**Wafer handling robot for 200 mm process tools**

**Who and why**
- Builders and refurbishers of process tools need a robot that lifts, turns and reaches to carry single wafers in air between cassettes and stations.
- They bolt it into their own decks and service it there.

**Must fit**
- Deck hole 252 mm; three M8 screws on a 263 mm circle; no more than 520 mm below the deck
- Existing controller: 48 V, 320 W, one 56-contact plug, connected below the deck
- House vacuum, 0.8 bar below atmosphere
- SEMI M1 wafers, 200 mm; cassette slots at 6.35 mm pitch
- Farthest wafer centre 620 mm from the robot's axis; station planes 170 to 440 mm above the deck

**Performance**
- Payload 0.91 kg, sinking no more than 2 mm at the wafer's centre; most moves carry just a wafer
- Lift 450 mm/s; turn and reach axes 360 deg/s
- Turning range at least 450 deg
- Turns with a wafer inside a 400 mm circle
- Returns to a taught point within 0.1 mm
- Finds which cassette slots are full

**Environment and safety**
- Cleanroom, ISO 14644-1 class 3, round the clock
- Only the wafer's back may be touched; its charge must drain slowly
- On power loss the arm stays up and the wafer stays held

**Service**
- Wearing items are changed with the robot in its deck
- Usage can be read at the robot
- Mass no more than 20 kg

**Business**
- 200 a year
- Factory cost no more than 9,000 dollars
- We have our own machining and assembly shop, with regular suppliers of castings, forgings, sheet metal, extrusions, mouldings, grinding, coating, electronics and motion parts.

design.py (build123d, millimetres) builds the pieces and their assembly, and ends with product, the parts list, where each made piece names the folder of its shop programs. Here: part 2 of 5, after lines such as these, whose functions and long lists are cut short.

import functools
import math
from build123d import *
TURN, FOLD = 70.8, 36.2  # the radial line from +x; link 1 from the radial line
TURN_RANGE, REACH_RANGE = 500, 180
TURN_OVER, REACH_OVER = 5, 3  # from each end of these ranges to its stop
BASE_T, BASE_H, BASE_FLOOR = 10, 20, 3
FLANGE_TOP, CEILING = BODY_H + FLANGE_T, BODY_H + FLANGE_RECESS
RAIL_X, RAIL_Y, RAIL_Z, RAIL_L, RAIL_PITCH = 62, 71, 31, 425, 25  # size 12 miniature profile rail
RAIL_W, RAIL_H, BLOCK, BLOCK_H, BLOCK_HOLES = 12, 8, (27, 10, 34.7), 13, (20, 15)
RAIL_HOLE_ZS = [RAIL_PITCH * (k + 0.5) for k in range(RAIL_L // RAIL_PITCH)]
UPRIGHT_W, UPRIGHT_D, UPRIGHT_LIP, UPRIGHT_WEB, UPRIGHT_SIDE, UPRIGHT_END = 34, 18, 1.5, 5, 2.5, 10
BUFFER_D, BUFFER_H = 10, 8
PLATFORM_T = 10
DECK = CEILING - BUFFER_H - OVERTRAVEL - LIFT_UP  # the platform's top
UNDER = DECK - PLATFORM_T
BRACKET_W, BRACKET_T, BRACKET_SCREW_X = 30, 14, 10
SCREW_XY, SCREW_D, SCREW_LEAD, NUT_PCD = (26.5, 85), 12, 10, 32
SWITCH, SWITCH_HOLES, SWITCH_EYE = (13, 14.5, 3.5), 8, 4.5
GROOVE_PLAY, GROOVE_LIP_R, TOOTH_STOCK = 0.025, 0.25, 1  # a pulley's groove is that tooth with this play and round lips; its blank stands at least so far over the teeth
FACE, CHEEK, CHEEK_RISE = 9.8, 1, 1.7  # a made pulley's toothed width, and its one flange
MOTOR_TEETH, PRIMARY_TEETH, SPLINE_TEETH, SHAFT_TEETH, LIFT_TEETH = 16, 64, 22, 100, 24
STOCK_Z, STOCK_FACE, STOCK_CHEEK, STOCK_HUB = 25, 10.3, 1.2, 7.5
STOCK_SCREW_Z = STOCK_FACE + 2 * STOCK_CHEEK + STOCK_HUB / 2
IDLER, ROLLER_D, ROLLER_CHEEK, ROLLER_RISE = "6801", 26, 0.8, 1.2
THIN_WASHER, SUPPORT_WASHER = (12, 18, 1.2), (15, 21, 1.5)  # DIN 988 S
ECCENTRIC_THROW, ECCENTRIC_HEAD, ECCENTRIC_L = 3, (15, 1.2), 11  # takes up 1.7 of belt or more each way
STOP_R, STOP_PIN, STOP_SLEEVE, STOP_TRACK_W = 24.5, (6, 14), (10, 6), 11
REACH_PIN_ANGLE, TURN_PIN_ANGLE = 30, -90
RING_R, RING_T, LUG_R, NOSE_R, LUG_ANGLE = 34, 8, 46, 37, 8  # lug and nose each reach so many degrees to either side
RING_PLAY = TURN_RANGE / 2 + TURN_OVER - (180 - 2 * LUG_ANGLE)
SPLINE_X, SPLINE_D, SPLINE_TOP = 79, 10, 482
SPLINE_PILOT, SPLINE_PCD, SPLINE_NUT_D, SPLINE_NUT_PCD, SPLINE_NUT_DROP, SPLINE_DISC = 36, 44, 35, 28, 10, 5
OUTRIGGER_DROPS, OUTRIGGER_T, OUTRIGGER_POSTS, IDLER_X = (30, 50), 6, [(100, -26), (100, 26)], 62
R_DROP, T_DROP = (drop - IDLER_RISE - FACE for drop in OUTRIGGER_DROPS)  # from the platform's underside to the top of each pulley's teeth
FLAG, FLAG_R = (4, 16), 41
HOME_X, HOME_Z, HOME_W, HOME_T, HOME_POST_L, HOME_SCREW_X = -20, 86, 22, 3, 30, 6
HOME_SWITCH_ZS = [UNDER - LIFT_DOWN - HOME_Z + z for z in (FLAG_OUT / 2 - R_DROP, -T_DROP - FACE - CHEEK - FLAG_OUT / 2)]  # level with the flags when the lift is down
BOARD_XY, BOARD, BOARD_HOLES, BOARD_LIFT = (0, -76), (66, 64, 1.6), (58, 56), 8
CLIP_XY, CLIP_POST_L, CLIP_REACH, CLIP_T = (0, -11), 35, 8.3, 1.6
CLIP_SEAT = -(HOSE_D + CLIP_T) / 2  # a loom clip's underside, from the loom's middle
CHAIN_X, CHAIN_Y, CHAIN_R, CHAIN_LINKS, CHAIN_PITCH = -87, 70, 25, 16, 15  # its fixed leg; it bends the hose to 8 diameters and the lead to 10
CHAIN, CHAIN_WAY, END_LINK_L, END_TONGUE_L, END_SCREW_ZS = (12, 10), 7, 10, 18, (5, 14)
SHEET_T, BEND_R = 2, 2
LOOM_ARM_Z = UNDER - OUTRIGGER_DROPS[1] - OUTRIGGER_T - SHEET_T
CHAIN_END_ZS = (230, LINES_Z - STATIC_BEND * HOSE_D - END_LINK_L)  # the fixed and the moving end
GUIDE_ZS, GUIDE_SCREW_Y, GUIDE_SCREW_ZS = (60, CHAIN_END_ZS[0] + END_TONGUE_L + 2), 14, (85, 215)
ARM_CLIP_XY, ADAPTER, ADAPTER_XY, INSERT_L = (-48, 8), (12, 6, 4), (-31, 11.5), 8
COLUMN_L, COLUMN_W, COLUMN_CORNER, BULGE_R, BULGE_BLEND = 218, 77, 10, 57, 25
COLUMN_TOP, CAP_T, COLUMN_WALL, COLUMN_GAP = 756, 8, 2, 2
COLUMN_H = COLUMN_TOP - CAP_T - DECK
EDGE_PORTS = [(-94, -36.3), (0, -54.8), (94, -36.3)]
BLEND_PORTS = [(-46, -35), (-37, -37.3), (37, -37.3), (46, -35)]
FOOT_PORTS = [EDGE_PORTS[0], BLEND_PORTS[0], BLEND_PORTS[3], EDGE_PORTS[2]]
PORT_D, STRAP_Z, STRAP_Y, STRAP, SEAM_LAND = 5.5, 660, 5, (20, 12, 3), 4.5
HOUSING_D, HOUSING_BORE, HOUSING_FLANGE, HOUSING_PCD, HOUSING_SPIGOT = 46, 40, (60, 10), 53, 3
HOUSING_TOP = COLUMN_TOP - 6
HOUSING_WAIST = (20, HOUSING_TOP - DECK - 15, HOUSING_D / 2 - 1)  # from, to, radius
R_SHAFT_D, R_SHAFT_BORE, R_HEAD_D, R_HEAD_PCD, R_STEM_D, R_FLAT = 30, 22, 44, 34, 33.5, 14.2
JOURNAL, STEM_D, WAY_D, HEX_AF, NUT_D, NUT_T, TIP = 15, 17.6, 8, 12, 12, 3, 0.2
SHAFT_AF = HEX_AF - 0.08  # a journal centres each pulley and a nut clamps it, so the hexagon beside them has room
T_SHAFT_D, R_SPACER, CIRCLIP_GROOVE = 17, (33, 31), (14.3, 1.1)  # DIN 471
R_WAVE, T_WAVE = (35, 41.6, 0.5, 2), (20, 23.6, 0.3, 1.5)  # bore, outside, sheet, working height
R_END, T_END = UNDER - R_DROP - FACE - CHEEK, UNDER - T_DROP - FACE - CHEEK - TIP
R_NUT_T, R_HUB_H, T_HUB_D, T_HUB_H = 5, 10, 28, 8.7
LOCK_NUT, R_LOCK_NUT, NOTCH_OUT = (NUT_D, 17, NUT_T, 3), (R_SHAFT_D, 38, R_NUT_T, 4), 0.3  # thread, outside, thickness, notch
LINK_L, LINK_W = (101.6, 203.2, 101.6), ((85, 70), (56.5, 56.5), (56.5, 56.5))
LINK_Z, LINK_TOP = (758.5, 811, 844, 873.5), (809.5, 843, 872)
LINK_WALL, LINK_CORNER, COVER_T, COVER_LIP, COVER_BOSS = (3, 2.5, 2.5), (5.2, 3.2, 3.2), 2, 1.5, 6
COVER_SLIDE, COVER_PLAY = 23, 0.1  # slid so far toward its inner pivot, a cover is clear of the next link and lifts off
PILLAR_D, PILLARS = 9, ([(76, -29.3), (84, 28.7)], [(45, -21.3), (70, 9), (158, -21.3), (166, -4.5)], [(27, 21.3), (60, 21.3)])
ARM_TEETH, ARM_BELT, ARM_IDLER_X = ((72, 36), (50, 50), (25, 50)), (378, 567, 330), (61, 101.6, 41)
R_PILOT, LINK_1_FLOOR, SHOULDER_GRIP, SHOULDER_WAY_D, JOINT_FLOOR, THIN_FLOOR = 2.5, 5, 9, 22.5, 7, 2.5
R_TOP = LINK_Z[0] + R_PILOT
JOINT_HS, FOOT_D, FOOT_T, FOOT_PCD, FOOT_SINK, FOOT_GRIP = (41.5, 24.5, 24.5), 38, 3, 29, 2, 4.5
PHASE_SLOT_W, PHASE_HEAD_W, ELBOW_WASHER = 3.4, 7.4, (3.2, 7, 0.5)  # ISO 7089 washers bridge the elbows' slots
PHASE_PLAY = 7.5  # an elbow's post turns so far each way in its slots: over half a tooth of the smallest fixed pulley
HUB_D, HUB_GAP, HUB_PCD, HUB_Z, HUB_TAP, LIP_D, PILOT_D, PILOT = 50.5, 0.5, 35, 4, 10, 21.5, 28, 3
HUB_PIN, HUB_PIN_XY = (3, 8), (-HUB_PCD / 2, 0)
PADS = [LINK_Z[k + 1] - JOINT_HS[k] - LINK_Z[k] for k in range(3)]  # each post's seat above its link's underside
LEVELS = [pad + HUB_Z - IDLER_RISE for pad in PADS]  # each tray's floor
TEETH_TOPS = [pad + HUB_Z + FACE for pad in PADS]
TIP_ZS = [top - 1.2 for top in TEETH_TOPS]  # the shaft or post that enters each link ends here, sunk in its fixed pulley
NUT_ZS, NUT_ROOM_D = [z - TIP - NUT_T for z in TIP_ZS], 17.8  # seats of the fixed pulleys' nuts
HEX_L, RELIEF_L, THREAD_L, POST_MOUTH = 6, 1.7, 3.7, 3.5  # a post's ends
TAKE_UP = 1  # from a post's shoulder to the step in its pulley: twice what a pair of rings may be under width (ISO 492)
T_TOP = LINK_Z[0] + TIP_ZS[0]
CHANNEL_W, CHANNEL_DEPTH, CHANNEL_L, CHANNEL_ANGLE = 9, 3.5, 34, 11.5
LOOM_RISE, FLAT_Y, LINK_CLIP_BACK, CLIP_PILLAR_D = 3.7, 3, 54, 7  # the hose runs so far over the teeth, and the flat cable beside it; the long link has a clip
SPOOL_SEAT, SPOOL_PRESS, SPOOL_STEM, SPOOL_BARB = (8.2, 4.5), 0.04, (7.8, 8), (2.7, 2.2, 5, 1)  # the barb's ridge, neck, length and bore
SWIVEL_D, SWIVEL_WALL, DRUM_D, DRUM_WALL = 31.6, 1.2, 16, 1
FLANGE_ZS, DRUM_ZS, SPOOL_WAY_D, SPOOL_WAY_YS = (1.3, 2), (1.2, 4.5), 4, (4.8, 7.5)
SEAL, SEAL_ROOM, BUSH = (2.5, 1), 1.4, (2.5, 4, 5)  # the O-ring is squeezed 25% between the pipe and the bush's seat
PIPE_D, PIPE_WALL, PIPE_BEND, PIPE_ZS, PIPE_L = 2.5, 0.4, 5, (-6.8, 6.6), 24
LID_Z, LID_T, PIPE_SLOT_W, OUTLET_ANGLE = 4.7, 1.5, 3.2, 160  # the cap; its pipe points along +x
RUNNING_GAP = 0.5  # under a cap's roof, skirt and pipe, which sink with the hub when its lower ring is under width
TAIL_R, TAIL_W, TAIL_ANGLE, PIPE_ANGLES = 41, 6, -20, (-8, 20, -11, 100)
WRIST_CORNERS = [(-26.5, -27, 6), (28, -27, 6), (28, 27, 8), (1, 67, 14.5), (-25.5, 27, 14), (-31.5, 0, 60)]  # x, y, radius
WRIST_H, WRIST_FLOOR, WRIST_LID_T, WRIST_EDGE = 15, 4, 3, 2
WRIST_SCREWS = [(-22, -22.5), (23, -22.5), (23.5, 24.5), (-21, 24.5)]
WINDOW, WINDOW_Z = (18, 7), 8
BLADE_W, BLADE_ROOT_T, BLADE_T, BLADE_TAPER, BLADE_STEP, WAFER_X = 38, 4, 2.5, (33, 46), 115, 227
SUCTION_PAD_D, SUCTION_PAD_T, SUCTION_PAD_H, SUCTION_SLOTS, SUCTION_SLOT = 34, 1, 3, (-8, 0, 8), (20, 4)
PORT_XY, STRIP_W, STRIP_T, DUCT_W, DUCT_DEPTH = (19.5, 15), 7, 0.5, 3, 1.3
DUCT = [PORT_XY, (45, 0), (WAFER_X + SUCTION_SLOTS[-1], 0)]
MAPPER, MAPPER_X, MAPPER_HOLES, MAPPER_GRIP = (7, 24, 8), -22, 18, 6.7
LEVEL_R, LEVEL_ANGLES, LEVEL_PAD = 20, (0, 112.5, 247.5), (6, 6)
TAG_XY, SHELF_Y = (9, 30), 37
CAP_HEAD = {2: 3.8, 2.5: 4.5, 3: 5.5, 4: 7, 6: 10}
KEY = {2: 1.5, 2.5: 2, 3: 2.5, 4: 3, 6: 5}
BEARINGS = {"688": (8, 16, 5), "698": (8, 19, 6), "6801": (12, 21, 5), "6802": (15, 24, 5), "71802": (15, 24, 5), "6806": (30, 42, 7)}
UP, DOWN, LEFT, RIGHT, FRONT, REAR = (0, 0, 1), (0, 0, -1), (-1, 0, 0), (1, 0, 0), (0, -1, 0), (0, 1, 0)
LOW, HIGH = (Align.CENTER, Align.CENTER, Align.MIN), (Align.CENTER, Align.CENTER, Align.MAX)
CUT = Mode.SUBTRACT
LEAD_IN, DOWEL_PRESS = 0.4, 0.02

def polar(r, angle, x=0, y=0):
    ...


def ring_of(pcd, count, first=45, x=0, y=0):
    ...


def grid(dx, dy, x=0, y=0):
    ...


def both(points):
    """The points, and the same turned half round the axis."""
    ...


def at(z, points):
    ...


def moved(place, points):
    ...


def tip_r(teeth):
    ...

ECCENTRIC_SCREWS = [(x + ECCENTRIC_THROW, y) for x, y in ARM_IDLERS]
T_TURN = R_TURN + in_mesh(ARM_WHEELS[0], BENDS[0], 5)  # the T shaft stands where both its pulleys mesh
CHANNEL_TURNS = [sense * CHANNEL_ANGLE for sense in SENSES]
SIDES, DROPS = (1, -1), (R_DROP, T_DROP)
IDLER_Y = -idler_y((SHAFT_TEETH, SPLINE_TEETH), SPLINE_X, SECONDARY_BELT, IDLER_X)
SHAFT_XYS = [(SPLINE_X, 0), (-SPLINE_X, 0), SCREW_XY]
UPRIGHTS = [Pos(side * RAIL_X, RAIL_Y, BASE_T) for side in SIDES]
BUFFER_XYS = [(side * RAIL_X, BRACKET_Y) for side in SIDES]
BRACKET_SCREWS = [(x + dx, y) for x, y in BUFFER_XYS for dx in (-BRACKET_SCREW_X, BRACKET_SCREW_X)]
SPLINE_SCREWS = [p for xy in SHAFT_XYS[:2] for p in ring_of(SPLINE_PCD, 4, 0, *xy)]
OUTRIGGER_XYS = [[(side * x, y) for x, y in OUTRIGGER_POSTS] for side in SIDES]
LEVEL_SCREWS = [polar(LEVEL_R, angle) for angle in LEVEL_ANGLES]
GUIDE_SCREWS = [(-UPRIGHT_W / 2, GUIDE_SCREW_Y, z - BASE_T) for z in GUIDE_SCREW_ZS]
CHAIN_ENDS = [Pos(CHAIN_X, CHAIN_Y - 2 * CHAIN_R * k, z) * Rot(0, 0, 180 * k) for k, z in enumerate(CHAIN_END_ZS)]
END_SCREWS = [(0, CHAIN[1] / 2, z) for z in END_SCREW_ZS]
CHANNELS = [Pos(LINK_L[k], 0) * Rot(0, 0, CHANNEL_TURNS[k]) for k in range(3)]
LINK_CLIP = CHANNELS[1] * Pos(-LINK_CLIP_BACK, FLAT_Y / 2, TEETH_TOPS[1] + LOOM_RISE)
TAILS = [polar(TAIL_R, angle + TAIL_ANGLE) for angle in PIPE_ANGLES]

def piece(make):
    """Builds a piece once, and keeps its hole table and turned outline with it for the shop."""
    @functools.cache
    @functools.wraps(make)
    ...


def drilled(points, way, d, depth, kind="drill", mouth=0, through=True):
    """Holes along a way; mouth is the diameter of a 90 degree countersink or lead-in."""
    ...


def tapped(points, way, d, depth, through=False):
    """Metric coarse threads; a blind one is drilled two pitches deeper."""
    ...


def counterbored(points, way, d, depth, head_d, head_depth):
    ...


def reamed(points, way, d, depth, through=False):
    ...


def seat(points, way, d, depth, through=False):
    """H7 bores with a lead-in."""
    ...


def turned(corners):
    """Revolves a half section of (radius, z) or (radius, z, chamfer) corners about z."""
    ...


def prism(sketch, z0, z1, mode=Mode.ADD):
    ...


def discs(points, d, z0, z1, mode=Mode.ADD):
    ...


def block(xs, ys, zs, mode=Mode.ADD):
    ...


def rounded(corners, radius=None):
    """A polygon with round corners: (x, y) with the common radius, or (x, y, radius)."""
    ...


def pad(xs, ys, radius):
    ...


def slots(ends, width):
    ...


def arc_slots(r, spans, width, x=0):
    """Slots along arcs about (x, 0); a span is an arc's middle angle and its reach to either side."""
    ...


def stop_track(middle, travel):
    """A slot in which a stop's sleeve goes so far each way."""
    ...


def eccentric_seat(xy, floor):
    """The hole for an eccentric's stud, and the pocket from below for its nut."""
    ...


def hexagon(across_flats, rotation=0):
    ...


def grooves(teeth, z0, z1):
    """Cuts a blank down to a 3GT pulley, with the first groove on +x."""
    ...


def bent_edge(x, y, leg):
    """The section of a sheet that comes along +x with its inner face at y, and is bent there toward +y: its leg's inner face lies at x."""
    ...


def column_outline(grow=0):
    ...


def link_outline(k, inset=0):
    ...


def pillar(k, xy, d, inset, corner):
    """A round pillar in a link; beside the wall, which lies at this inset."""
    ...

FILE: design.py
@piece
def make_platform():
    x, y, rear = COLUMN_L / 2, COLUMN_W / 2 + 3, RAIL_Y - BLOCK_H
    lobe, (nut_x, nut_y) = RAIL_X + BRACKET_W / 2 + 2, SCREW_XY
    outline = [(-x, -y), (-44, -y, 12), (-26, -BULGE_R - 2), (26, -BULGE_R - 2), (44, -y, 12), (x, -y), (x, y), (lobe + 12, y, 12), (lobe, rear), (nut_x + 16.5, rear, 6.5), (nut_x + 16.5, nut_y + 18),
               (nut_x - 16.5, nut_y + 18), (nut_x - 16.5, rear, 6.5), (-13, rear), (-19, rear - 3, 10), (-38, rear - 3, 10), (-44, rear), (-lobe, rear), (-lobe - 12, y, 12), (-x, y)]
    with BuildPart() as platform:
        prism(rounded(outline, 5), 0, PLATFORM_T)
        for corners in ([(-38, -30), (-24, -50), (24, -50), (38, -30)], [(-38, 33), (38, 33), (24, 51), (-24, 51)]):
            prism(rounded([(px, math.copysign(max(abs(py), 33), py)) for px, py in corners], 5.5), 2.5, PLATFORM_T, CUT)
        seat([(0, 0, PLATFORM_T)], DOWN, HOUSING_D, PLATFORM_T, True)
        seat(at(PLATFORM_T, SHAFT_XYS[:2]), DOWN, SPLINE_PILOT, PLATFORM_T, True)
        drilled(at(PLATFORM_T, [SCREW_XY]), DOWN, SCREW_D + 2, PLATFORM_T)
        drilled(at(PLATFORM_T, ring_of(HOUSING_PCD, 4) + ring_of(NUT_PCD, 4, 45, *SCREW_XY)), DOWN, 4.5, PLATFORM_T)
        counterbored(at(PLATFORM_T, BRACKET_SCREWS), DOWN, 4.5, PLATFORM_T, 8, 3)
        drilled(at(PLATFORM_T, both(FOOT_PORTS)), DOWN, 2.9, PLATFORM_T)
        tapped(at(PLATFORM_T, OUTRIGGER_XYS[0] + OUTRIGGER_XYS[1]), DOWN, 6, PLATFORM_T, True)
        tapped(at(PLATFORM_T, BUFFER_XYS), DOWN, 4, PLATFORM_T, True)
        tapped(at(PLATFORM_T, SPLINE_SCREWS), DOWN, 3, PLATFORM_T, True)
    return platform.part


@piece
def make_outrigger(k):
    """Hangs under the platform, about whose axis it is built. It carries a spline pulley's lower bearing and that belt's idler; the R drive's has a nose for the stop ring."""
    side = SIDES[k]
    nose = [(*polar(53.5, LUG_ANGLE), 3.2), (*polar(NOSE_R, LUG_ANGLE), 0.5), (*polar(NOSE_R, -LUG_ANGLE), 0.5), (*polar(53.5, -LUG_ANGLE), 3.2)] if k == 0 else [(53, 12)]
    corners = [(66, -14), (93, -33), (107, -33), (107, -20), (95, -9), (95, 9), (107, 20), (107, 37), (53, 37), *nose]
    with BuildPart() as outrigger:
        prism(rounded([(side * x, *rest) for x, *rest in corners], 5.5), 0, OUTRIGGER_T)
        seat(at(OUTRIGGER_T, [SHAFT_XYS[k]]), DOWN, BEARINGS["6802"][1], OUTRIGGER_T, True)
        drilled(at(OUTRIGGER_T, OUTRIGGER_XYS[k]), DOWN, 6.6, OUTRIGGER_T)
        eccentric_seat((side * (IDLER_X + ECCENTRIC_THROW), IDLER_Y), OUTRIGGER_T)
    return outrigger.part


GUIDE_Y, GUIDE_LEG_X, TAB_Y = CHAIN_Y + CHAIN[1] / 2, -RAIL_X - UPRIGHT_W / 2 - SHEET_T, CHAIN_Y - 2 * CHAIN_R - CHAIN[1] / 2
CHAIN_XS, GUIDE_LEG = (CHAIN_X - CHAIN[0] / 2, CHAIN_X + CHAIN[0] / 2), RAIL_Y + UPRIGHT_D - GUIDE_Y - SHEET_T
TAB_ROOT_Y, TAB_L, ARM_CLIP_SCREW = TAB_Y - SHEET_T - BEND_R, LOOM_ARM_Z - CHAIN_END_ZS[1], (ARM_CLIP_XY[0], ARM_CLIP_XY[1] - CLIP_REACH)


@piece
def make_chain_guide():
    """An angle on the left upright, built about the body's axis. The chain's fixed leg lies against its front, and the lines come up behind it."""
    section = bent_edge(GUIDE_LEG_X, GUIDE_Y + SHEET_T, GUIDE_LEG)
    with BuildPart() as guide:
        block((CHAIN_XS[0], GUIDE_LEG_X - BEND_R), (GUIDE_Y, GUIDE_Y + SHEET_T), GUIDE_ZS)
        prism(section, *GUIDE_ZS)
        drilled(moved(UPRIGHTS[1], GUIDE_SCREWS), LEFT, 3.4, SHEET_T)
        tapped(moved(CHAIN_ENDS[0], END_SCREWS), REAR, 2.5, SHEET_T, True)
    return guide.part


@functools.cache
def loom_arm_outline():
    (x0, x1), y = CHAIN_XS, TAB_ROOT_Y - 1
    relief = [(x1, y, 0), (x1, TAB_ROOT_Y, 0), (x0, TAB_ROOT_Y, 0), (x0, y - 1, 0.9), (x0 - SHEET_T, y - 1, 0.9)]
    with BuildSketch(mode=Mode.PRIVATE) as outline:
        add(rounded([(-107, -33), (-93, -33), (-66, -10), (9, -9), (9, 9), (-20, 16), (-62, 16), (-70, y), *relief, (x0 - SHEET_T, 33, 3), (-107, 33)], 5))
        for xys, d in ((OUTRIGGER_XYS[1], 6.6), (SHAFT_XYS[1:2], SPLINE_D + 3), ([(0, 0)], WAY_D)):
            with Locations(*xys):
                Circle(d / 2, mode=CUT)
    return outline.sketch


@piece
def make_loom_arm():
    """Under the T outrigger, built about the body's axis. Its tab carries the chain's moving end, and it holds the lines in the middle of the T shaft's bore."""
    outline, tab = loom_arm_outline(), Plane((CHAIN_XS[1], 0, 0), REAR, LEFT) * bent_edge(TAB_Y - SHEET_T, 0, TAB_L)
    with BuildPart() as arm:
        prism(outline, 0, SHEET_T)
        extrude(tab, amount=CHAIN[0], dir=LEFT)
        tapped(moved(Pos(0, 0, -LOOM_ARM_Z) * CHAIN_ENDS[1], END_SCREWS), FRONT, 2.5, SHEET_T, True)
        tapped(at(0, [ARM_CLIP_SCREW]), UP, 3, SHEET_T, True)
    return arm.part


@piece
def make_home_bracket():
    """Lies flat, with its two posts' holes on y = 0."""
    with BuildPart() as bracket:
        prism(pad((-HOME_W / 2, HOME_W / 2), (-5, HOME_SWITCH_ZS[0] + 9), 3), 0, HOME_T)
        discs([(side * HOME_SCREW_X, 0) for side in SIDES], 3.4, 0, HOME_T, CUT)
        tapped([(0, z + side * SWITCH_HOLES / 2, HOME_T) for z in HOME_SWITCH_ZS for side in SIDES], DOWN, 2, HOME_T, True)
    return bracket.part


@piece
def make_shaft_housing():
    """The upper bearing rests on its shoulder; the lower one floats on a wave washer, which preloads both."""
    r, bore, seat_r, width = HOUSING_D / 2 - 0.01, HOUSING_BORE / 2, BEARINGS["6806"][1] / 2, BEARINGS["6806"][2]
    (flange_d, flange_t), top, lower, (w0, w1, waist) = HOUSING_FLANGE, HOUSING_TOP - DECK, width + R_WAVE[3], HOUSING_WAIST
    with BuildPart() as housing:
        turned([(seat_r, -HOUSING_SPIGOT, LEAD_IN), (r, -HOUSING_SPIGOT, LEAD_IN), (r, 0), (flange_d / 2, 0), (flange_d / 2, flange_t, LEAD_IN), (r, flange_t),
                (r, w0), (waist, w0 + 3), (waist, w1 - 3), (r, w1), (r, top, LEAD_IN), (seat_r, top, LEAD_IN), (seat_r, top - width), (bore, top - width), (bore, lower), (seat_r, lower)])
        tapped(at(0, ring_of(HOUSING_PCD, 4)), UP, 4, flange_t, True)
    return housing.part


R_THREAD, R_SET_Z = R_NUT_T + 0.5, FACE + CHEEK + R_HUB_H / 2
R_WAIST = (DECK + 9 - R_END, HOUSING_TOP - 9 - R_END, R_SHAFT_D / 2 - 0.3)


@piece
def make_r_shaft():
    """The outer shaft, from its lower end at z = 0, which is threaded M30 x 1. The T shaft's lower bearing floats in it on a wave washer."""
    r, bore, seat_r, width = R_SHAFT_D / 2, R_SHAFT_BORE / 2, BEARINGS["6802"][1] / 2, BEARINGS["6802"][2]
    neck, top, (w0, w1, waist) = HOUSING_TOP - R_END, R_TOP - R_END, R_WAIST
    with BuildPart() as shaft:
        turned([(seat_r, 0, LEAD_IN), (r, 0, 0.7), (r, w0), (waist, w0 + 2), (waist, w1 - 2), (r, w1), (r, neck), (R_STEM_D / 2, neck), (R_STEM_D / 2, neck + 1), (R_HEAD_D / 2 - 0.01, neck + 1),
                (R_HEAD_D / 2 - 0.01, top, LEAD_IN), (seat_r, top, LEAD_IN), (seat_r, top - width), (bore, top - width), (bore, width + T_WAVE[3]), (seat_r, width + T_WAVE[3])])
        block((R_FLAT, r), (-r, r), (R_SET_Z - 3.5, R_SET_Z + 3.5), CUT)
        tapped(at(top, ring_of(R_HEAD_PCD, 6, 0)), DOWN, 4, 6.8)
    return shaft.part


def post_end(z, way, hex_l=HEX_L):
    """Corners of a hollow post from its journal over its tip at z: stock for the hexagon, a relief, the M12 x 1 thread, and the seat for a swivel's spool."""
    r, corner, seat_r, floor = JOURNAL / 2, 6.8, SPOOL_SEAT[0] / 2, z - way * SPOOL_SEAT[1]
    relief = z - way * THREAD_L
    shoulder = relief - way * RELIEF_L
    return [(r, shoulder - way * hex_l, LEAD_IN), (corner, shoulder - way * hex_l), (corner, shoulder), (5.2, shoulder), (5.2, relief), (NUT_D / 2, relief), (NUT_D / 2, z, 0.6), (seat_r, z, LEAD_IN), (seat_r, floor), (WAY_D / 2, floor)]


def hex_flats(z0, z1):
    with BuildSketch(mode=Mode.PRIVATE) as waste:
        Circle(JOURNAL)
        RegularPolygon(SHAFT_AF / 2, 6, major_radius=False, rotation=30, mode=CUT)
    prism(waste.sketch, z0, z1, CUT)


END_L, T_HEX_L = THREAD_L + RELIEF_L, 12.2
T_SHOULDERS, CIRCLIP_Z = (R_END + BEARINGS["6802"][2] - T_END, R_TOP - BEARINGS["6802"][2] - T_END), R_TOP + SUPPORT_WASHER[2] - T_END


@piece
def make_t_shaft():
    """The inner shaft, from its lower end at z = 0. Hose and flat cable take up the turn by twisting in its bore, 0.6 degrees a millimetre at most.
    It hangs on its upper bearing by a circlip, and its lower nut clamps pulley and inner ring against a shoulder."""
    top, r, (z0, z1), (groove_d, groove_w) = T_TOP - T_END, JOURNAL / 2, T_SHOULDERS, CIRCLIP_GROOVE
    groove = [(r, CIRCLIP_Z), (groove_d / 2, CIRCLIP_Z), (groove_d / 2, CIRCLIP_Z + groove_w), (r, CIRCLIP_Z + groove_w)]
    with BuildPart() as shaft:
        turned([*post_end(0, -1, T_HEX_L)[::-1], (r, z0), (T_SHAFT_D / 2, z0), (T_SHAFT_D / 2, z1), (r, z1), *groove, *post_end(top, 1)])
        hex_flats(END_L, END_L + T_HEX_L)
        hex_flats(top - END_L - HEX_L, top - END_L)
    return shaft.part


def sleeve(outside, bore, length):
    with BuildPart() as ring:
        turned([(bore / 2, 0), (outside / 2, 0), (outside / 2, length), (bore / 2, length)])
    return ring.part


@piece
def make_r_spacer():
    """Stands between the R shaft's inner rings, so that its nut's force passes no balls."""
    return sleeve(*R_SPACER, HOUSING_TOP - DECK - 2 * BEARINGS["6806"][2])


def shaft_pulley(bore_corners, stem_r, stem_h, hub_r, hub_h, window):
    """A 100-tooth pulley with the top of its teeth on z = 0, a flange below and a hub above."""
    r, bottom = tip_r(SHAFT_TEETH), -FACE - CHEEK
    turned([(r + CHEEK_RISE, bottom), (r + CHEEK_RISE, 0), (hub_r, 0), (hub_r, hub_h, LEAD_IN), (stem_r, hub_h), (stem_r, stem_h), *bore_corners])
    grooves(SHAFT_TEETH, -FACE, 0)
    drilled(at(0, ring_of(window[0], 6, 0)), DOWN, window[1], -bottom)
    reamed([(0, -FLAG_R, 0)], DOWN, FLAG[0] - DOWEL_PRESS, -bottom, True)  # for the home flag


@piece
def make_r_pulley():
    r, stem_h, nut_seat = R_SHAFT_D / 2 + 0.01, R_DROP + PLATFORM_T, R_NUT_T - FACE - CHEEK
    with BuildPart() as pulley:
        shaft_pulley([(r, stem_h, LEAD_IN), (r, nut_seat), (22.5, nut_seat), (22.5, -FACE - CHEEK)], R_STEM_D / 2, stem_h, 22, R_HUB_H, (68, 18))
        tapped([(22, 0, R_HUB_H / 2)], LEFT, 4, 22 - r + 0.3, True)
    return pulley.part


TURN_PIN, REACH_PIN, PIN_SINK = polar(STOP_R, TURN_PIN_ANGLE), polar(STOP_R, REACH_PIN_ANGLE), STOP_PIN[1] - STOP_SLEEVE[1]


@piece
def make_t_pulley():
    r, stem_h, nut_seat, pilot = JOURNAL / 2 + 0.01, R_END - UNDER + T_DROP, NUT_T - FACE - CHEEK, 3
    with BuildPart() as pulley:
        shaft_pulley([(r, stem_h, LEAD_IN), (r, stem_h - pilot), (HEX_AF / 2, stem_h - pilot), (HEX_AF / 2, nut_seat), (11, nut_seat), (11, -FACE - CHEEK)], STEM_D / 2, stem_h, T_HUB_D / 2, T_HUB_H, (64, 20))
        prism(hexagon(HEX_AF + 0.02, 30), nut_seat, stem_h, CUT)
        reamed(at(0, [TURN_PIN]), DOWN, STOP_PIN[0] - DOWEL_PRESS, FACE + CHEEK, True)
    return pulley.part


@piece
def make_stop_ring():
    """Rides loose on the T pulley's hub. When its lug, on -x, meets the outrigger's nose, the pulley's pin runs on to the end of the slot: together they stop more than a full turn."""
    with BuildPart() as ring:
        with BuildSketch() as outline:
            Circle(RING_R)
            Polygon((0, 0), polar(LUG_R, 180 - LUG_ANGLE), polar(LUG_R, 180 + LUG_ANGLE), align=None)
            fillet([v for v in outline.vertices() if -RING_R < v.X < 0], 2)
            Circle(T_HUB_D / 2 + 0.2, mode=CUT)
        extrude(amount=RING_T)
        prism(stop_track(T_TURN + TURN_PIN_ANGLE, RING_PLAY), 0, RING_T, CUT)
    return ring.part


SPLINE_NOSE = SUPPORT_WASHER[2] + BEARINGS["6802"][2] + 0.5


@piece
def make_spline_pulley(drop):
    """Bolts under a spline nut at z = 0; the spline shaft passes through it, and its nose runs in the outrigger's bearing."""
    r, top, bore, nose = tip_r(SPLINE_TEETH) + TOOTH_STOCK, SPLINE_NUT_DROP - drop, SPLINE_D / 2 + 0.5, JOURNAL / 2 + 0.005
    end = top - FACE - SPLINE_NOSE
    with BuildPart() as pulley:
        turned([(bore, end, LEAD_IN), (nose, end, LEAD_IN), (nose, top - FACE), (r, top - FACE), (r, -SPLINE_DISC), (SPLINE_NUT_D / 2, -SPLINE_DISC), (SPLINE_NUT_D / 2, 0), (8, 0), (8, 1.5, LEAD_IN), (bore, 1.5)])
        grooves(SPLINE_TEETH, top - FACE, top)
        counterbored(at(-SPLINE_DISC, ring_of(SPLINE_NUT_PCD, 4)), UP, 2.9, SPLINE_DISC, 5, SPLINE_DISC - 2)
    return pulley.part


@piece
def make_idler_roller():
    """Wider than its belt and flanged at both ends, it is pressed onto two bearings."""
    r, seat_r, depth, height = ROLLER_D / 2, BEARINGS[IDLER][1] / 2 - 0.005, 2 * BEARINGS[IDLER][2], FACE + 2 * ROLLER_CHEEK
    rim = r + ROLLER_RISE
    with BuildPart() as roller:
        turned([(seat_r, 0, LEAD_IN), (rim, 0), (rim, ROLLER_CHEEK), (r, ROLLER_CHEEK), (r, ROLLER_CHEEK + FACE), (rim, ROLLER_CHEEK + FACE), (rim, height), (seat_r - 1, height), (seat_r - 1, depth), (seat_r, depth)])
    return roller.part


@piece
def make_eccentric():
    """An idler's axle, its head on z = 0. Its off-centre stud is bonded in: from below, with the covers on, a torque key swings it and a nut then clamps it."""
    r, (head_d, head_t) = BEARINGS[IDLER][0] / 2 - 0.005, ECCENTRIC_HEAD
    with BuildPart() as eccentric:
        turned([(0, -ECCENTRIC_L), (r, -ECCENTRIC_L, 0.3), (r, 0), (head_d / 2, 0), (head_d / 2, head_t), (0, head_t)])
        tapped([(ECCENTRIC_THROW, 0, -ECCENTRIC_L)], UP, 4, head_t + ECCENTRIC_L, True)
    return eccentric.part


@piece
def make_lock_nut(d, outside, height, notch):
    """A ring nut of 1 mm pitch with notches for a pin socket."""
    with BuildPart() as nut:
        turned([(d / 2, 0), (outside / 2, 0), (outside / 2, height), (d / 2, height)])
        prism(slots(list(zip(ring_of(outside + 2 * NOTCH_OUT, 4, 0), ring_of(outside + 2 * notch, 4, 0))), notch), 0, height, CUT)
    return nut.part


# ---------------------------------------------------------------- Column
@functools.cache
def column_section():
    """The front half of the column, with a rib for each screw."""
    blend = (math.sqrt((BULGE_R + BULGE_BLEND) ** 2 - (COLUMN_W / 2 + BULGE_BLEND) ** 2), -COLUMN_W / 2 - BULGE_BLEND)
    ribs = [((x, y), (x, y - 5)) for x, y in EDGE_PORTS] + [((x, y), ((3 * x + math.copysign(blend[0], x)) / 4, (3 * y + blend[1]) / 4)) for x, y in BLEND_PORTS]
    outside, inside, ribs = column_outline(), column_outline(-COLUMN_WALL), slots(ribs, PORT_D)
    with BuildSketch(mode=Mode.PRIVATE) as section:
        add(outside)
        add(inside, mode=CUT)
        add(ribs)
        with Locations(*[(side * COLUMN_L / 2, 0) for side in SIDES]):
            Rectangle(2 * SEAM_LAND, STRAP[0])
        add(outside, mode=Mode.INTERSECT)
        Rectangle(2 * COLUMN_L, COLUMN_L, align=(Align.CENTER, Align.MAX), mode=Mode.INTERSECT)
    return section.sketch


@piece
def make_column_half():
    section = column_section()
    with BuildPart() as half:
        prism(section, 0, COLUMN_H)
        tapped(at(COLUMN_H, EDGE_PORTS + BLEND_PORTS), DOWN, 2.5, 8)
        tapped(at(0, FOOT_PORTS), UP, 2.5, 7)
        for side in SIDES:
            drilled([(side * COLUMN_L / 2, -STRAP_Y, STRAP_Z - DECK)], (-side, 0, 0), 2.7, SEAM_LAND, mouth=4.7)
    return half.part


@piece
def make_column_strap():
    """Ties the two halves together from inside."""
    with BuildPart() as strap:
        with BuildSketch():
            RectangleRounded(*STRAP[:2], 2)
        extrude(amount=STRAP[2])
        tapped([(side * STRAP_Y, 0, STRAP[2]) for side in SIDES], DOWN, 2.5, STRAP[2], True)
    return strap.part


@piece
def make_column_cap():
    with BuildPart() as cap:
        prism(column_outline(), 0, CAP_T)
        for side in SIDES:
            prism(pad(sorted((side * 30, side * 103)), (-30, 30), 7), 0, CAP_T - 2.5, CUT)
        seat([(0, 0, 0)], UP, HOUSING_D, CAP_T, True)
        prism(slots([((x, y), (x, y + math.copysign(6, y))) for x, y in both(EDGE_PORTS)], 5), CAP_T - 3, CAP_T, CUT)
        drilled(at(CAP_T - 3, both(EDGE_PORTS)), DOWN, 2.7, CAP_T - 3)
        counterbored(at(CAP_T, both(BLEND_PORTS)), DOWN, 2.7, CAP_T, 5, 3)
    return cap.part


# ---------------------------------------------------------------- Arm
def tray_h(k):
    return LINK_TOP[k] - LINK_Z[k] - COVER_T


COVER_GRIP = 11.5  # of a pillar, under its screw's head


def floor_pockets(k):
    inner = LINK_W[k][1] / 2 - LINK_WALL[k]
    if k == 0:
        return [arc_slots(32, [(188, 123)], 15), pad((32, 50), (-8, 32), 5.5), pad((55, 78), (-21, 3), 5.5)]
    return [pad(xs, ys, 5.5) for xs, ys in ([((26, 90), (-inner, inner)), ((119, 180), (-inner, inner))], [((48, 79), (-inner, -5))])[k - 1]]


def cut_off(sketch, x0, x1):
    with BuildSketch(mode=Mode.PRIVATE) as rest:
        add(sketch)
        with Locations((x0, 0)):
            Rectangle(x1 - x0, LINK_L[1], align=(Align.MIN, Align.CENTER), mode=Mode.INTERSECT)
    return rest.sketch


def link_room(k):
    """The inside of a tray. Round the far pivot it follows the hub's neck, so the wide link's wall is thicker there."""
    if k:
        return link_outline(k, LINK_WALL[k])
    wide = cut_off(link_outline(k, LINK_WALL[k]), -LINK_L[k], LINK_L[k] - COVER_LIP)
    with BuildSketch(mode=Mode.PRIVATE) as room:
        add(wide)
        fillet(room.vertices().group_by(Axis.X)[-1], 4.2)
        with Locations((LINK_L[k], 0)):
            Circle(HUB_D / 2 + HUB_GAP)
    return room.sketch


def phase_slots(k, width):
    """The hose's channel runs midway between two of them."""
    return arc_slots(FOOT_PCD / 2, [(CHANNEL_TURNS[k] + angle, PHASE_PLAY) for angle in range(45, 360, 90)], width, LINK_L[k])


def small_pillars(k):
    """For the swivel's cap, and for the long link's clip: top, diameter and thread."""
    return [((*TAILS[k], TIP_ZS[k] + LID_Z), TAIL_W, 2)] + [(moved(LINK_CLIP, [(0, -CLIP_REACH, CLIP_SEAT)])[0], CLIP_PILLAR_D, 3)] * (k == 1)

@piece
def make_link(k):
    """A tray from its inner pivot along +x."""
    length, height, level, floor = LINK_L[k], tray_h(k), LEVELS[k], THIN_FLOOR if k else LINK_1_FLOOR
    outline, nose, room = link_outline(k), cut_off(link_outline(k), length, 2 * length), link_room(k)
    with BuildPart() as link:
        prism(outline, 0, height)
        prism(nose, height, height + COVER_T)
        prism(room, level, height + COVER_T, CUT)
        for pocket in floor_pockets(k):
            prism(pocket, floor, level, CUT)
        for xy in PILLARS[k]:
            prism(pillar(k, xy, PILLAR_D, LINK_WALL[k], LINK_CORNER[k]), floor, height - COVER_BOSS)
        for top, d, thread in small_pillars(k):
            prism(pillar(k, top[:2], d, LINK_WALL[k], LINK_CORNER[k]), floor, top[2])
            tapped([top], DOWN, thread, 6)
        counterbored(at(0, PILLARS[k]), UP, 3.4, height - COVER_BOSS, 6, height - COVER_BOSS - COVER_GRIP)
        eccentric_seat(ECCENTRIC_SCREWS[k], level)
        if k == 0:
            seat([(0, 0, 0)], UP, R_HEAD_D, R_PILOT)
            discs([(0, 0)], SHOULDER_WAY_D, 0, level, CUT)
            counterbored(at(level, ring_of(R_HEAD_PCD, 6, 0)), DOWN, 4.5, level, 8, level - SHOULDER_GRIP)
            reamed(at(level, [REACH_PIN]), DOWN, STOP_PIN[0] - DOWEL_PRESS, PIN_SINK)
        else:
            if level > JOINT_FLOOR:
                discs([(0, 0)], HUB_PCD + 11, JOINT_FLOOR, level, CUT)
            seat([(0, 0, 0)], UP, PILOT_D, PILOT + 0.3)
            discs([(0, 0)], LIP_D, 0, JOINT_FLOOR, CUT)
            drilled(at(JOINT_FLOOR, ring_of(HUB_PCD, 4)), DOWN, 3.4, JOINT_FLOOR, mouth=6.72)
            reamed(at(0, [HUB_PIN_XY]), UP, HUB_PIN[0] + DOWEL_PRESS, JOINT_FLOOR, True)
        seat([(length, 0, level)], DOWN, FOOT_D, FOOT_SINK)
        prism(slots([moved(CHANNELS[k], [(-CHANNEL_L, 0), (2, 0)])], CHANNEL_W), PADS[k] - CHANNEL_DEPTH, level, CUT)
        if k < 2:
            prism(phase_slots(k, PHASE_SLOT_W), 0, PADS[k], CUT)
            prism(phase_slots(k, PHASE_HEAD_W), 0, PADS[k] - FOOT_GRIP, CUT)
        else:
            drilled(at(0, ring_of(FOOT_PCD, 4, 45, length)), UP, 3.4, PADS[k], mouth=6.72)
    return link.part


@piece
def make_link_cover(k):
    """Its joint face lies on z = 0; it is screwed from below, so its top is plain. It ends on the far pivot, where it and the tray leave a narrow gap round the hub,
    through which air is drawn inward. Its lip is open toward the inner pivot, so that it slides out from under the next link."""
    length, inset = LINK_L[k], LINK_WALL[k] + 2
    plate, flares = cut_off(link_outline(k), -length, length - COVER_PLAY), [pillar(k, xy, PILLAR_D - 1, inset, 5.2) for xy in PILLARS[k]]
    lip, hollow = cut_off(link_outline(k, LINK_WALL[k] + COVER_PLAY), COVER_SLIDE - 1, length - 10), cut_off(link_outline(k, inset), -length, length - (38, 30, 30)[k])
    with BuildPart() as cover:
        with BuildSketch(Plane.XY.offset(-COVER_LIP)):
            add(lip)
            with BuildSketch(mode=Mode.PRIVATE) as pocket:
                add(hollow)
                fillet(pocket.vertices().group_by(Axis.X)[-1], 5.2)
                add(flares, mode=CUT)
            add(pocket.sketch, mode=CUT)
        extrude(amount=COVER_LIP)
        prism(plate, 0, COVER_T)
        discs(PILLARS[k], PILLAR_D - 1, -COVER_BOSS, 0)
        discs([(length, 0)], HUB_D + 2 * HUB_GAP, -COVER_LIP, COVER_T, CUT)
        tapped(at(-COVER_BOSS, PILLARS[k]), UP, 3, 5.4)
    return cover.part


WRIST_NUT_Z = JOINT_HS[2] + PILOT + THIN_WASHER[2]
POST_HS = [JOINT_HS[k] + TIP_ZS[k + 1] for k in range(2)] + [WRIST_NUT_Z + NUT_T + TIP]
WRIST_TIP_Z = POST_HS[2] - JOINT_HS[2]


def post(top_corners):
    turned([(WAY_D / 2, 0, POST_MOUTH), (FOOT_D / 2 - 0.01, 0, LEAD_IN), (FOOT_D / 2 - 0.01, FOOT_T), (STEM_D / 2, FOOT_T), (STEM_D / 2, HUB_Z), (JOURNAL / 2, HUB_Z), *top_corners])
    tapped(at(0, ring_of(FOOT_PCD, 4)), UP, 3, FOOT_T, True)


@piece
def make_elbow_post(k):
    with BuildPart() as elbow:
        post(post_end(POST_HS[k], 1))
        hex_flats(POST_HS[k] - END_L - HEX_L, POST_HS[k] - END_L)
    return elbow.part


@piece
def make_wrist_post():
    shoulder, relief = POST_HS[2] - END_L, POST_HS[2] - THREAD_L
    with BuildPart() as wrist:
        post([(JOURNAL / 2, shoulder, LEAD_IN), (5.2, shoulder), (5.2, relief), *post_end(POST_HS[2], 1)[-5:]])
    return wrist.part


# A joint's two angular contact bearings stand back to back, with the hub's shoulder between their outer rings and a spacer, ground to
# that shoulder's length, between their inner rings. The post's nut closes the offset that is ground into the pair;
# the pulley or washer under that nut stands clear of the post's shoulder by the take-up, so it bears on the rings however narrow they come.
BEARING_ZS = [(HUB_Z, height + PILOT - BEARINGS["71802"][2]) for height in JOINT_HS]
HUB_STEP = JOINT_HS[0] - HUB_TAP - 3  # where the small hub's neck begins
SPACER_ZS = [(lower + BEARINGS["71802"][2], upper) for lower, upper in BEARING_ZS]


@piece
def make_hub(k):
    """A joint's driven pulley and bearing housing, from its post's seat at z = 0. It has no flange below, so it slides down into its belt in mesh.
    The large one has seats for the pads on which the blade is levelled."""
    teeth, face, seat_r, (z0, z1) = ARM_TEETH[k][1], JOINT_HS[k], BEARINGS["71802"][1] / 2, SPACER_ZS[k]
    r, neck, pilot = tip_r(teeth) + TOOTH_STOCK, HUB_D / 2, PILOT_D / 2 - 0.01
    stem = [(neck, HUB_Z)] if k else [(r, HUB_Z), (r, HUB_STEP), (neck, HUB_STEP)]
    with BuildPart() as hub:
        turned([(seat_r, HUB_Z, LEAD_IN), *stem, (neck, face, LEAD_IN), (pilot, face), (pilot, face + PILOT, LEAD_IN),
                (seat_r, face + PILOT, LEAD_IN), (seat_r, z1), (LIP_D / 2, z1), (LIP_D / 2, z0), (seat_r, z0)])
        grooves(teeth, HUB_Z, HUB_Z + FACE)
        tapped(at(face, ring_of(HUB_PCD, 4)), DOWN, 3, HUB_TAP)
        reamed(at(face, [HUB_PIN_XY]), DOWN, HUB_PIN[0] - DOWEL_PRESS, HUB_PIN[1] - PILOT)
        if k:
            drilled(at(face, LEVEL_SCREWS), DOWN, LEVEL_PAD[0] + 0.05, LEVEL_PAD[1], "counterbore", through=False)
    return hub.part


@piece
def make_inner_spacer(k):
    return sleeve(STEM_D, JOURNAL + 0.1, SPACER_ZS[k][1] - SPACER_ZS[k][0])


REACH_TRACK = (TURN + REACH_RANGE / 2 + REACH_PIN_ANGLE - T_TURN, REACH_RANGE / 2 + REACH_OVER)
REACH_TRACK_TOP = LEVELS[0] + STOP_SLEEVE[1] + 1


@piece
def make_fixed_pulley(k):
    """The pulley that link k's belt walks round, from that link's underside at z = 0. Its nut clamps it: the first against the T shaft's
    shoulder, the others against their joint's inner rings. The first has the track of the reach's stop in its underside."""
    teeth, z0, z1 = ARM_TEETH[k][0], TEETH_TOPS[k] - FACE, TEETH_TOPS[k]
    r, bore, foot, shoulder = tip_r(teeth) + CHEEK_RISE, JOURNAL / 2 + 0.01, PILOT if k else 6, TIP_ZS[k] - END_L - HEX_L + (TAKE_UP if k else 0)
    stem = (STEM_D if k else 20) / 2
    with BuildPart() as pulley:
        turned([(bore, foot, 0.3), (stem, foot), (stem, z0 - CHEEK), (r, z0 - CHEEK), (r, z1), (NUT_ROOM_D / 2, z1), (NUT_ROOM_D / 2, NUT_ZS[k]), (HEX_AF / 2, NUT_ZS[k]), (HEX_AF / 2, shoulder), (bore, shoulder)])
        grooves(teeth, z0, z1)
        prism(hexagon(HEX_AF + 0.02, 30), shoulder, z1, CUT)
        if k == 0:
            prism(stop_track(*REACH_TRACK), z0 - CHEEK, REACH_TRACK_TOP, CUT)
    return pulley.part


# Neither line is bent round a pivot. The vacuum crosses it in a rotary seal: the cap's pipe turns in an O-ring in the spool. The four cores cross it as
# a flat cable that stands on edge between the spool's drum and the cap's skirt, like a clock spring, and is never bent to less than 50 times its thickness.
GLAND_Z, BARB_Z = DRUM_ZS[0] - BUSH[2] - SEAL_ROOM, -SPOOL_STEM[1] - SPOOL_BARB[2]


def spool_ways():
    """The flat cable's way, on +y, which leads out through the drum, and a way by which the fan draws air out of the arm."""
    slot = slots([[(0, y) for y in SPOOL_WAY_YS]], SPOOL_WAY_D)
    with BuildSketch(mode=Mode.PRIVATE) as ways:
        add(slot)
        with Locations((0, -SPOOL_WAY_YS[0])):
            Circle(SPOOL_WAY_D / 2)
    return ways.sketch


@piece
def make_swivel_spool():
    """Pushed by hand into the tip of a shaft or post, and drawn out with its hose to change that. Its flange keeps the flat cable off nut and belt."""
    (ridge, neck, length, bore), (stem_d, stem_l), (low, high), (floor, top) = SPOOL_BARB, SPOOL_STEM, FLANGE_ZS, DRUM_ZS
    spigot, land, drum, rim = (SPOOL_SEAT[0] + SPOOL_PRESS) / 2, 0.5 - SPOOL_SEAT[1], DRUM_D / 2, SWIVEL_D / 2
    barb = [(bore / 2, BARB_Z), (bore / 2 + 0.45, BARB_Z), (ridge / 2, BARB_Z + length / 2), (neck / 2, BARB_Z + length / 2), (neck / 2, -stem_l)]
    ways = spool_ways()
    with BuildPart() as spool:
        turned([*barb, (stem_d / 2, -stem_l, LEAD_IN), (stem_d / 2, land), (spigot, land + 0.5), (spigot, 0), (drum, 0), (drum, low), (rim, low), (rim, high),
                (drum, high), (drum, top), (drum - DRUM_WALL, top), (drum - DRUM_WALL, floor), (bore / 2, floor)])
        counterbored([(0, 0, floor)], DOWN, PIPE_D + 0.2, floor - PIPE_ZS[0] + RUNNING_GAP, BUSH[1], floor - GLAND_Z)
        prism(ways, BARB_Z, top, CUT)
    return spool.part


@piece
def make_swivel_cap():
    """Turns with the outer link. Its pipe centres it, and its tail's screw then holds it."""
    tail, top, skirt, roof = polar(TAIL_R, TAIL_ANGLE), LID_Z + LID_T, FLANGE_ZS[1] + RUNNING_GAP, DRUM_ZS[1] + RUNNING_GAP
    arm, outlet = slots([((0, 0), tail)], TAIL_W), slots([(polar(DRUM_D / 2, OUTLET_ANGLE), polar(SWIVEL_D, OUTLET_ANGLE))], PIPE_SLOT_W)
    with BuildPart() as cap:
        with BuildSketch(Plane.XY.offset(LID_Z)) as lid:
            Circle(SWIVEL_D / 2)
            add(arm)
            fillet([v for v in lid.vertices() if 0 < v.X < SWIVEL_D / 2], 3.2)
        extrude(amount=LID_T)
        discs([(0, 0)], SWIVEL_D, skirt, LID_Z)
        discs([(0, 0)], SWIVEL_D - 2 * SWIVEL_WALL, skirt, roof, CUT)
        prism(outlet, skirt, roof, CUT)
        prism(slots([((0, 0), (PIPE_BEND - 1, 0))], PIPE_SLOT_W), LID_Z, top, CUT)
        with Locations(Pos(0, 0, PIPE_ZS[1]) * Rot(0, 90, 0)):
            Cylinder(PIPE_D / 2 + 0.03, PIPE_L, align=LOW, mode=CUT)
        drilled(at(top, [tail]), DOWN, 2.5, LID_T)
    return cap.part


@piece
def make_swivel_pipe():
    """Drawn, polished tube, bonded into its cap's groove; the next hose is pushed onto its outer end."""
    (z0, z1), r = PIPE_ZS, PIPE_D / 2
    with BuildPart() as pipe:
        with BuildLine(Plane.XZ):
            FilletPolyline((0, z0), (0, z1), (PIPE_L, z1), radius=PIPE_BEND)
        with BuildSketch(Plane.XY.offset(z0)):
            Circle(r)
            Circle(r - PIPE_WALL, mode=CUT)
        sweep()
        chamfer([face.outer_wire().edge() for face in pipe.faces().filter_by(GeomType.PLANE)], 0.2)
    return pipe.part


# ---------------------------------------------------------------- Hand
def duct(width):
    return slots(list(zip(DUCT, DUCT[1:])), width)


@piece
def make_blade():
    """From the wrist's axis along +x; its root has the wrist block's outline. In stainless steel its pad sinks 1 mm under the rated 0.91 kg.
    Pilot and pin put it back in its place, and three set screws that stand on hardened pads in the hub level it."""
    half, (front, root, _), (x0, x1) = BLADE_W / 2, WRIST_CORNERS[2], BLADE_TAPER
    tip, pad_z = WAFER_X + half, SUCTION_PAD_H - SUCTION_PAD_T
    outline = [WRIST_CORNERS[0], (x0, -root, 8), (x1, -half, 12), (tip, -half, half - 1), (tip, half, half - 1), (x0 + 1, half, 12), (front, root, 0), *WRIST_CORNERS[3:]]
    with BuildPart() as blade:
        prism(rounded(outline), 0, BLADE_ROOT_T)
        block((BLADE_STEP, tip), (-half, half), (BLADE_T, BLADE_ROOT_T), CUT)
        discs([(WAFER_X, 0)], SUCTION_PAD_D + 0.1, pad_z, BLADE_T, CUT)
        prism(duct(STRIP_W), 0, STRIP_T, CUT)
        prism(duct(DUCT_W), 0, DUCT_DEPTH, CUT)
        drilled([(WAFER_X + x, 0, pad_z) for x in SUCTION_SLOTS], DOWN, 2, pad_z)
        drilled(at(BLADE_ROOT_T, [PORT_XY]), DOWN, 2, BLADE_ROOT_T)
        seat([(0, 0, 0)], UP, PILOT_D, BLADE_ROOT_T, True)
        reamed(at(0, [HUB_PIN_XY]), UP, HUB_PIN[0] + DOWEL_PRESS, BLADE_ROOT_T, True)
        drilled(at(BLADE_ROOT_T, ring_of(HUB_PCD, 4)), DOWN, 3.4, BLADE_ROOT_T)
        tapped(at(BLADE_ROOT_T, LEVEL_SCREWS), DOWN, 4, BLADE_ROOT_T, True)
        tapped(at(BLADE_ROOT_T, [TAG_XY]), DOWN, 2.5, BLADE_ROOT_T, True)
    return blade.part


@piece
def make_suction_pad():
    """All that the wafer touches: a static-dissipative grade of PPSU, 1e6 to 1e8 ohm, set into the blade with conductive epoxy."""
    with BuildPart() as suction:
        with BuildSketch():
            Circle(SUCTION_PAD_D / 2)
            with Locations(*[(x, 0) for x in SUCTION_SLOTS]):
                SlotCenterToCenter(*SUCTION_SLOT, rotation=90, mode=CUT)
        extrude(amount=SUCTION_PAD_T)
        chamfer(suction.edges().group_by(Axis.Z)[-1], 0.2)
    return suction.part


@piece
def make_channel_strip():
    """Bonded into the blade's underside, it closes the vacuum duct."""
    with BuildPart() as strip:
        prism(duct(STRIP_W - 0.2), 0, STRIP_T)
    return strip.part


MAPPER_SCREWS = [(MAPPER_X, side * MAPPER_HOLES / 2) for side in SIDES]
WRIST_ROOM = [(-17, -24.5), (18.5, -24.5), (18.5, -17.5, 1), (25.5, -17.5), (25.5, 20), (20, 20, 1), (20, 30.5), (2.5, 59, 9), (-16, 33), (-16, 19.5, 1), (-25, 19.5), (-27.5, 0, 30), (-25, -17.5), (-17, -17.5, 1)]


@piece
def make_wrist_block():
    room, shelf = rounded(WRIST_ROOM, 3.2), WRIST_TIP_Z + LID_Z - BLADE_ROOT_T
    with BuildPart() as wrist:
        prism(rounded(WRIST_CORNERS), 0, WRIST_H)
        prism(room, shelf, WRIST_H, CUT)
        with BuildSketch(Plane.XY.offset(WRIST_FLOOR)) as well:  # it leaves a shelf in the lobe for the swivel's cap
            add(room)
            with Locations((0, SHELF_Y)):
                Rectangle(BLADE_W, BLADE_W, align=(Align.CENTER, Align.MIN), mode=CUT)
            fillet(well.vertices().group_by(Axis.Y)[-1], 3.2)
        extrude(amount=shelf - WRIST_FLOOR, mode=CUT)
        tapped(at(shelf, TAILS[3:]), DOWN, 2, 6)
        with BuildSketch(Plane.YZ.offset(MAPPER_X - 2)):
            with Locations((0, WINDOW_Z)):
                RectangleRounded(*WINDOW, 2.5)
        extrude(amount=-10, mode=CUT)
        discs([(0, 0)], LIP_D, 0, WRIST_FLOOR, CUT)
        drilled(at(WRIST_FLOOR, ring_of(HUB_PCD, 4)), DOWN, 3.4, WRIST_FLOOR, mouth=6.72)
        drilled(at(WRIST_FLOOR, LEVEL_SCREWS), DOWN, 4.5, WRIST_FLOOR)
        prism(slots([(TAG_XY, (TAG_XY[0] - 14, TAG_XY[1]))], 7), 0, WRIST_FLOOR, CUT)  # the earth tag lies in it, on the blade
        tapped(at(WRIST_H, WRIST_SCREWS), DOWN, 2.5, 6)
        tapped(at(WRIST_FLOOR, MAPPER_SCREWS), DOWN, 2, WRIST_FLOOR, True)
        tapped(at(WRIST_FLOOR, [PORT_XY]), DOWN, 3, WRIST_FLOOR, True)
        drilled(at(0, [PORT_XY]), UP, 6, 0.8, "counterbore", through=False)  # for a 4 x 1 O-ring
    return wrist.part


@piece
def make_wrist_lid():
    with BuildPart() as lid:
        prism(rounded(WRIST_CORNERS), 0, WRIST_LID_T)
        fillet(lid.edges().group_by(Axis.Z)[-1], WRIST_EDGE)
        drilled(at(WRIST_LID_T, WRIST_SCREWS), DOWN, 2.7, WRIST_LID_T, mouth=4.7)
    return lid.part


@piece
def make_junction_board():
    with BuildPart() as board:
        Box(*BOARD, align=LOW)
        discs(grid(*BOARD_HOLES), 3.2, 0, BOARD[2], CUT)
    return board.part


# ---------------------------------------------------------------- Bought parts
@functools.cache
def make_screw(kind, d, length):
    """From the face that bears on the work; countersunk and set screws from their top."""
    r = d / 2
    shank = [(0, -length), (r, -length, 0.12 * d)]
    if kind == "ISO4762":
        head, top, key = [(r, 0), (CAP_HEAD[d] / 2, 0), (CAP_HEAD[d] / 2, d, 0.1 * d)], d, KEY[d]
    elif kind == "ISO7380":
        head, top, key = [(r, 0), (0.95 * d, 0), (0.95 * d, 0.12 * d), (0.75 * d, 0.38 * d), (0.42 * d, 0.55 * d)], 0.55 * d, KEY[d] - 0.5
    elif kind == "ISO4026":
        head, top, key = [(r, 0)], 0, d / 2
    else:
        head_r = 1.12 * d if kind == "ISO10642" else {2: 1.9, 2.5: 2.35}[d]
        head, top, key = [(r, r - head_r), (head_r, 0)], 0, 0.62 * d
    with BuildPart() as screw:
        turned([*shank, *head, (0, top)])
        prism(hexagon(key), top - 0.42 * d, top, CUT)
    return screw.part


@functools.cache
def make_ring(bore, outside, length):
    with BuildPart() as ring:
        discs([(0, 0)], outside, 0, length)
        discs([(0, 0)], bore, 0, length, CUT)
    return ring.part


def raceway(r, width):
    return [(r, 0.3 * width), (r - 0.5, 0.4 * width), (r - 0.5, 0.6 * width), (r, 0.7 * width)]


@functools.cache
def make_inner_ring(name):
    bore, outside, width = BEARINGS[name]
    land = bore / 2 + 0.16 * (outside - bore)
    with BuildPart() as ring:
        turned([(bore / 2, 0), (land, 0), *raceway(land, width), (land, width), (bore / 2, width)])
    return ring.part


@functools.cache
def make_outer_ring(name):
    """With its row of balls, and its shields, which lie a little below the faces."""
    bore, outside, width = BEARINGS[name]
    shield, lip, r = bore / 2 + 0.16 * (outside - bore) + 0.05, outside / 2 - 0.16 * (outside - bore), outside / 2
    with BuildPart() as ring:
        turned([(shield, 0.3), (lip, 0.3), (lip, 0), (r, 0), (r, width), (lip, width), (lip, width - 0.3), (shield, width - 0.3), *raceway(shield, width)[::-1]])
    return ring.part


def make_dowel(d, length):
    with BuildPart() as dowel:
        turned([(0, 0), (d / 2, 0, 0.3), (d / 2, length, 0.3), (0, length)])
    return dowel.part


def make_hex_nut(d, across_flats, height):
    with BuildPart() as nut:
        prism(hexagon(across_flats), 0, height)
        discs([(0, 0)], d, 0, height, CUT)
    return nut.part


def make_wave_washer(bore, outside, sheet, height):
    """Three waves, at their working height."""
    wave = (height - sheet) / 2
    edges = [Edge.make_spline([(*polar(d / 2, a), wave + wave * math.cos(math.radians(3 * a))) for a in range(0, 360, 10)], periodic=True) for d in (bore, outside)]
    with BuildPart() as washer:
        extrude(Face.make_surface_from_curves(*edges), amount=sheet, dir=UP)
    return washer.part


def make_circlip():
    """DIN 471, 15 x 1, sprung into its groove."""
    r, width, lug, gap = CIRCLIP_GROOVE[0] / 2, 2.2, 3.6, 3.3
    with BuildPart() as circlip:
        with BuildSketch():
            with Locations((0, 0.2 * width)):
                Circle(r + 0.8 * width)
            Rectangle(gap + 6.8, r + lug, align=(Align.CENTER, Align.MAX))
            Circle(r + lug, mode=Mode.INTERSECT)
            Circle(r, mode=CUT)
            Rectangle(gap, 2 * r + lug, align=(Align.CENTER, Align.MAX), mode=CUT)
            with Locations((-3.35, -8.4), (3.35, -8.4)):
                Circle(0.85, mode=CUT)
        extrude(amount=1)
    return circlip.part


def make_drive_nut():
    """From the face that bears on the inner ring."""
    with BuildPart() as nut:
        turned([(4, 0), (5.7, 0), (8, 2), (8, 5.3), (4, 5.3)])
        with PolarLocations(8, 4):
            Box(3, 3, 5.3, align=LOW, mode=CUT)
    return nut.part


def make_standoff(d, across_flats, length, stud):
    """Its stud points down from z = 0."""
    with BuildPart() as standoff:
        prism(hexagon(across_flats), 0, length)
        discs([(0, 0)], d, -stud, 0)
        discs([(0, 0)], d, length - min(3 * d, length - 1.5), length, CUT)
    return standoff.part


def make_buffer():
    with BuildPart() as buffer:
        turned([(0, -6), (2, -6, 0.4), (2, 0), (BUFFER_D / 2, 0), (BUFFER_D / 2, BUFFER_H, 0.8), (0, BUFFER_H)])
    return buffer.part


def rail_section(play):
    w, waist, h = RAIL_W / 2 + play, RAIL_W / 2 - 1 + play, RAIL_H + play
    side = [(w, 0), (w, -3.6), (waist, -4.6), (waist, -5.4), (w, -6.4), (w, -h)]
    return rounded(side + [(-x, y) for x, y in side[::-1]])


def make_rail():
    """Its seat lies on y = 0."""
    with BuildPart() as rail:
        prism(rail_section(0), 0, RAIL_L)
        counterbored([(0, -RAIL_H, z) for z in RAIL_HOLE_ZS], REAR, 3.5, RAIL_H, 6, 4.5)
    return rail.part


def make_guide_block():
    width, height, length = BLOCK
    with BuildPart() as guide:
        block((-width / 2, width / 2), (-BLOCK_H, height - BLOCK_H), (-10.85, 10.85))
        block((0.4 - width / 2, width / 2 - 0.4), (0.5 - BLOCK_H, height - BLOCK_H), (-length / 2, length / 2))
        prism(rail_section(0.03), -length, length, CUT)
        drilled([(x, -BLOCK_H, z) for x, z in grid(*BLOCK_HOLES)], REAR, 3, 3.5)
    return guide.part


SHAFT_END_Z, SCREW_THREAD_ZS, STOCK_FLAT = 1, (47, CEILING - 2), 0.6


def drive_end(upper_corners):
    """The lower end of ball screw and splines: an M8 x 0.75 thread, an 8 journal and a 10 pulley seat with a flat."""
    turned([(0, SHAFT_END_Z), (4, SHAFT_END_Z, 0.5), (4, BASE_H), (SPLINE_D / 2, BASE_H, 0.2), *upper_corners])
    block((SPLINE_D / 2 - STOCK_FLAT, SPLINE_D), (-5, 5), (STOCK_Z + STOCK_SCREW_Z - 4, STOCK_Z + STOCK_SCREW_Z + 4), CUT)


def make_ball_screw():
    z0, z1 = SCREW_THREAD_ZS
    with BuildPart() as screw:
        drive_end([(SPLINE_D / 2, z0), (SCREW_D / 2, z0, 0.5), (SCREW_D / 2, z1, 0.5), (4.8, z1), (4.8, CEILING), (4.003, CEILING), (4.003, CEILING + 5.5, 0.5), (0, CEILING + 5.5)])
    return screw.part


def make_ball_nut():
    """Hangs from its flange's face at z = 0."""
    with BuildPart() as nut:
        discs([(0, 0)], 40, -10, 0)
        block((-15, 15), (-20, 20), (-10, 0), Mode.INTERSECT)
        discs([(0, 0)], 24, -40, -10)
        discs([(0, 0)], SCREW_D + 0.1, -40, 0, CUT)
        discs(ring_of(NUT_PCD, 4), 4, -10, 0, CUT)
    return nut.part


def spline_section(play):
    """A round shaft with two ball tracks."""
    with BuildSketch(mode=Mode.PRIVATE) as section:
        Circle(SPLINE_D / 2 + play)
        with Locations((0, SPLINE_D / 2), (0, -SPLINE_D / 2)):
            Circle(1.4 - play, mode=CUT)
    return section.sketch
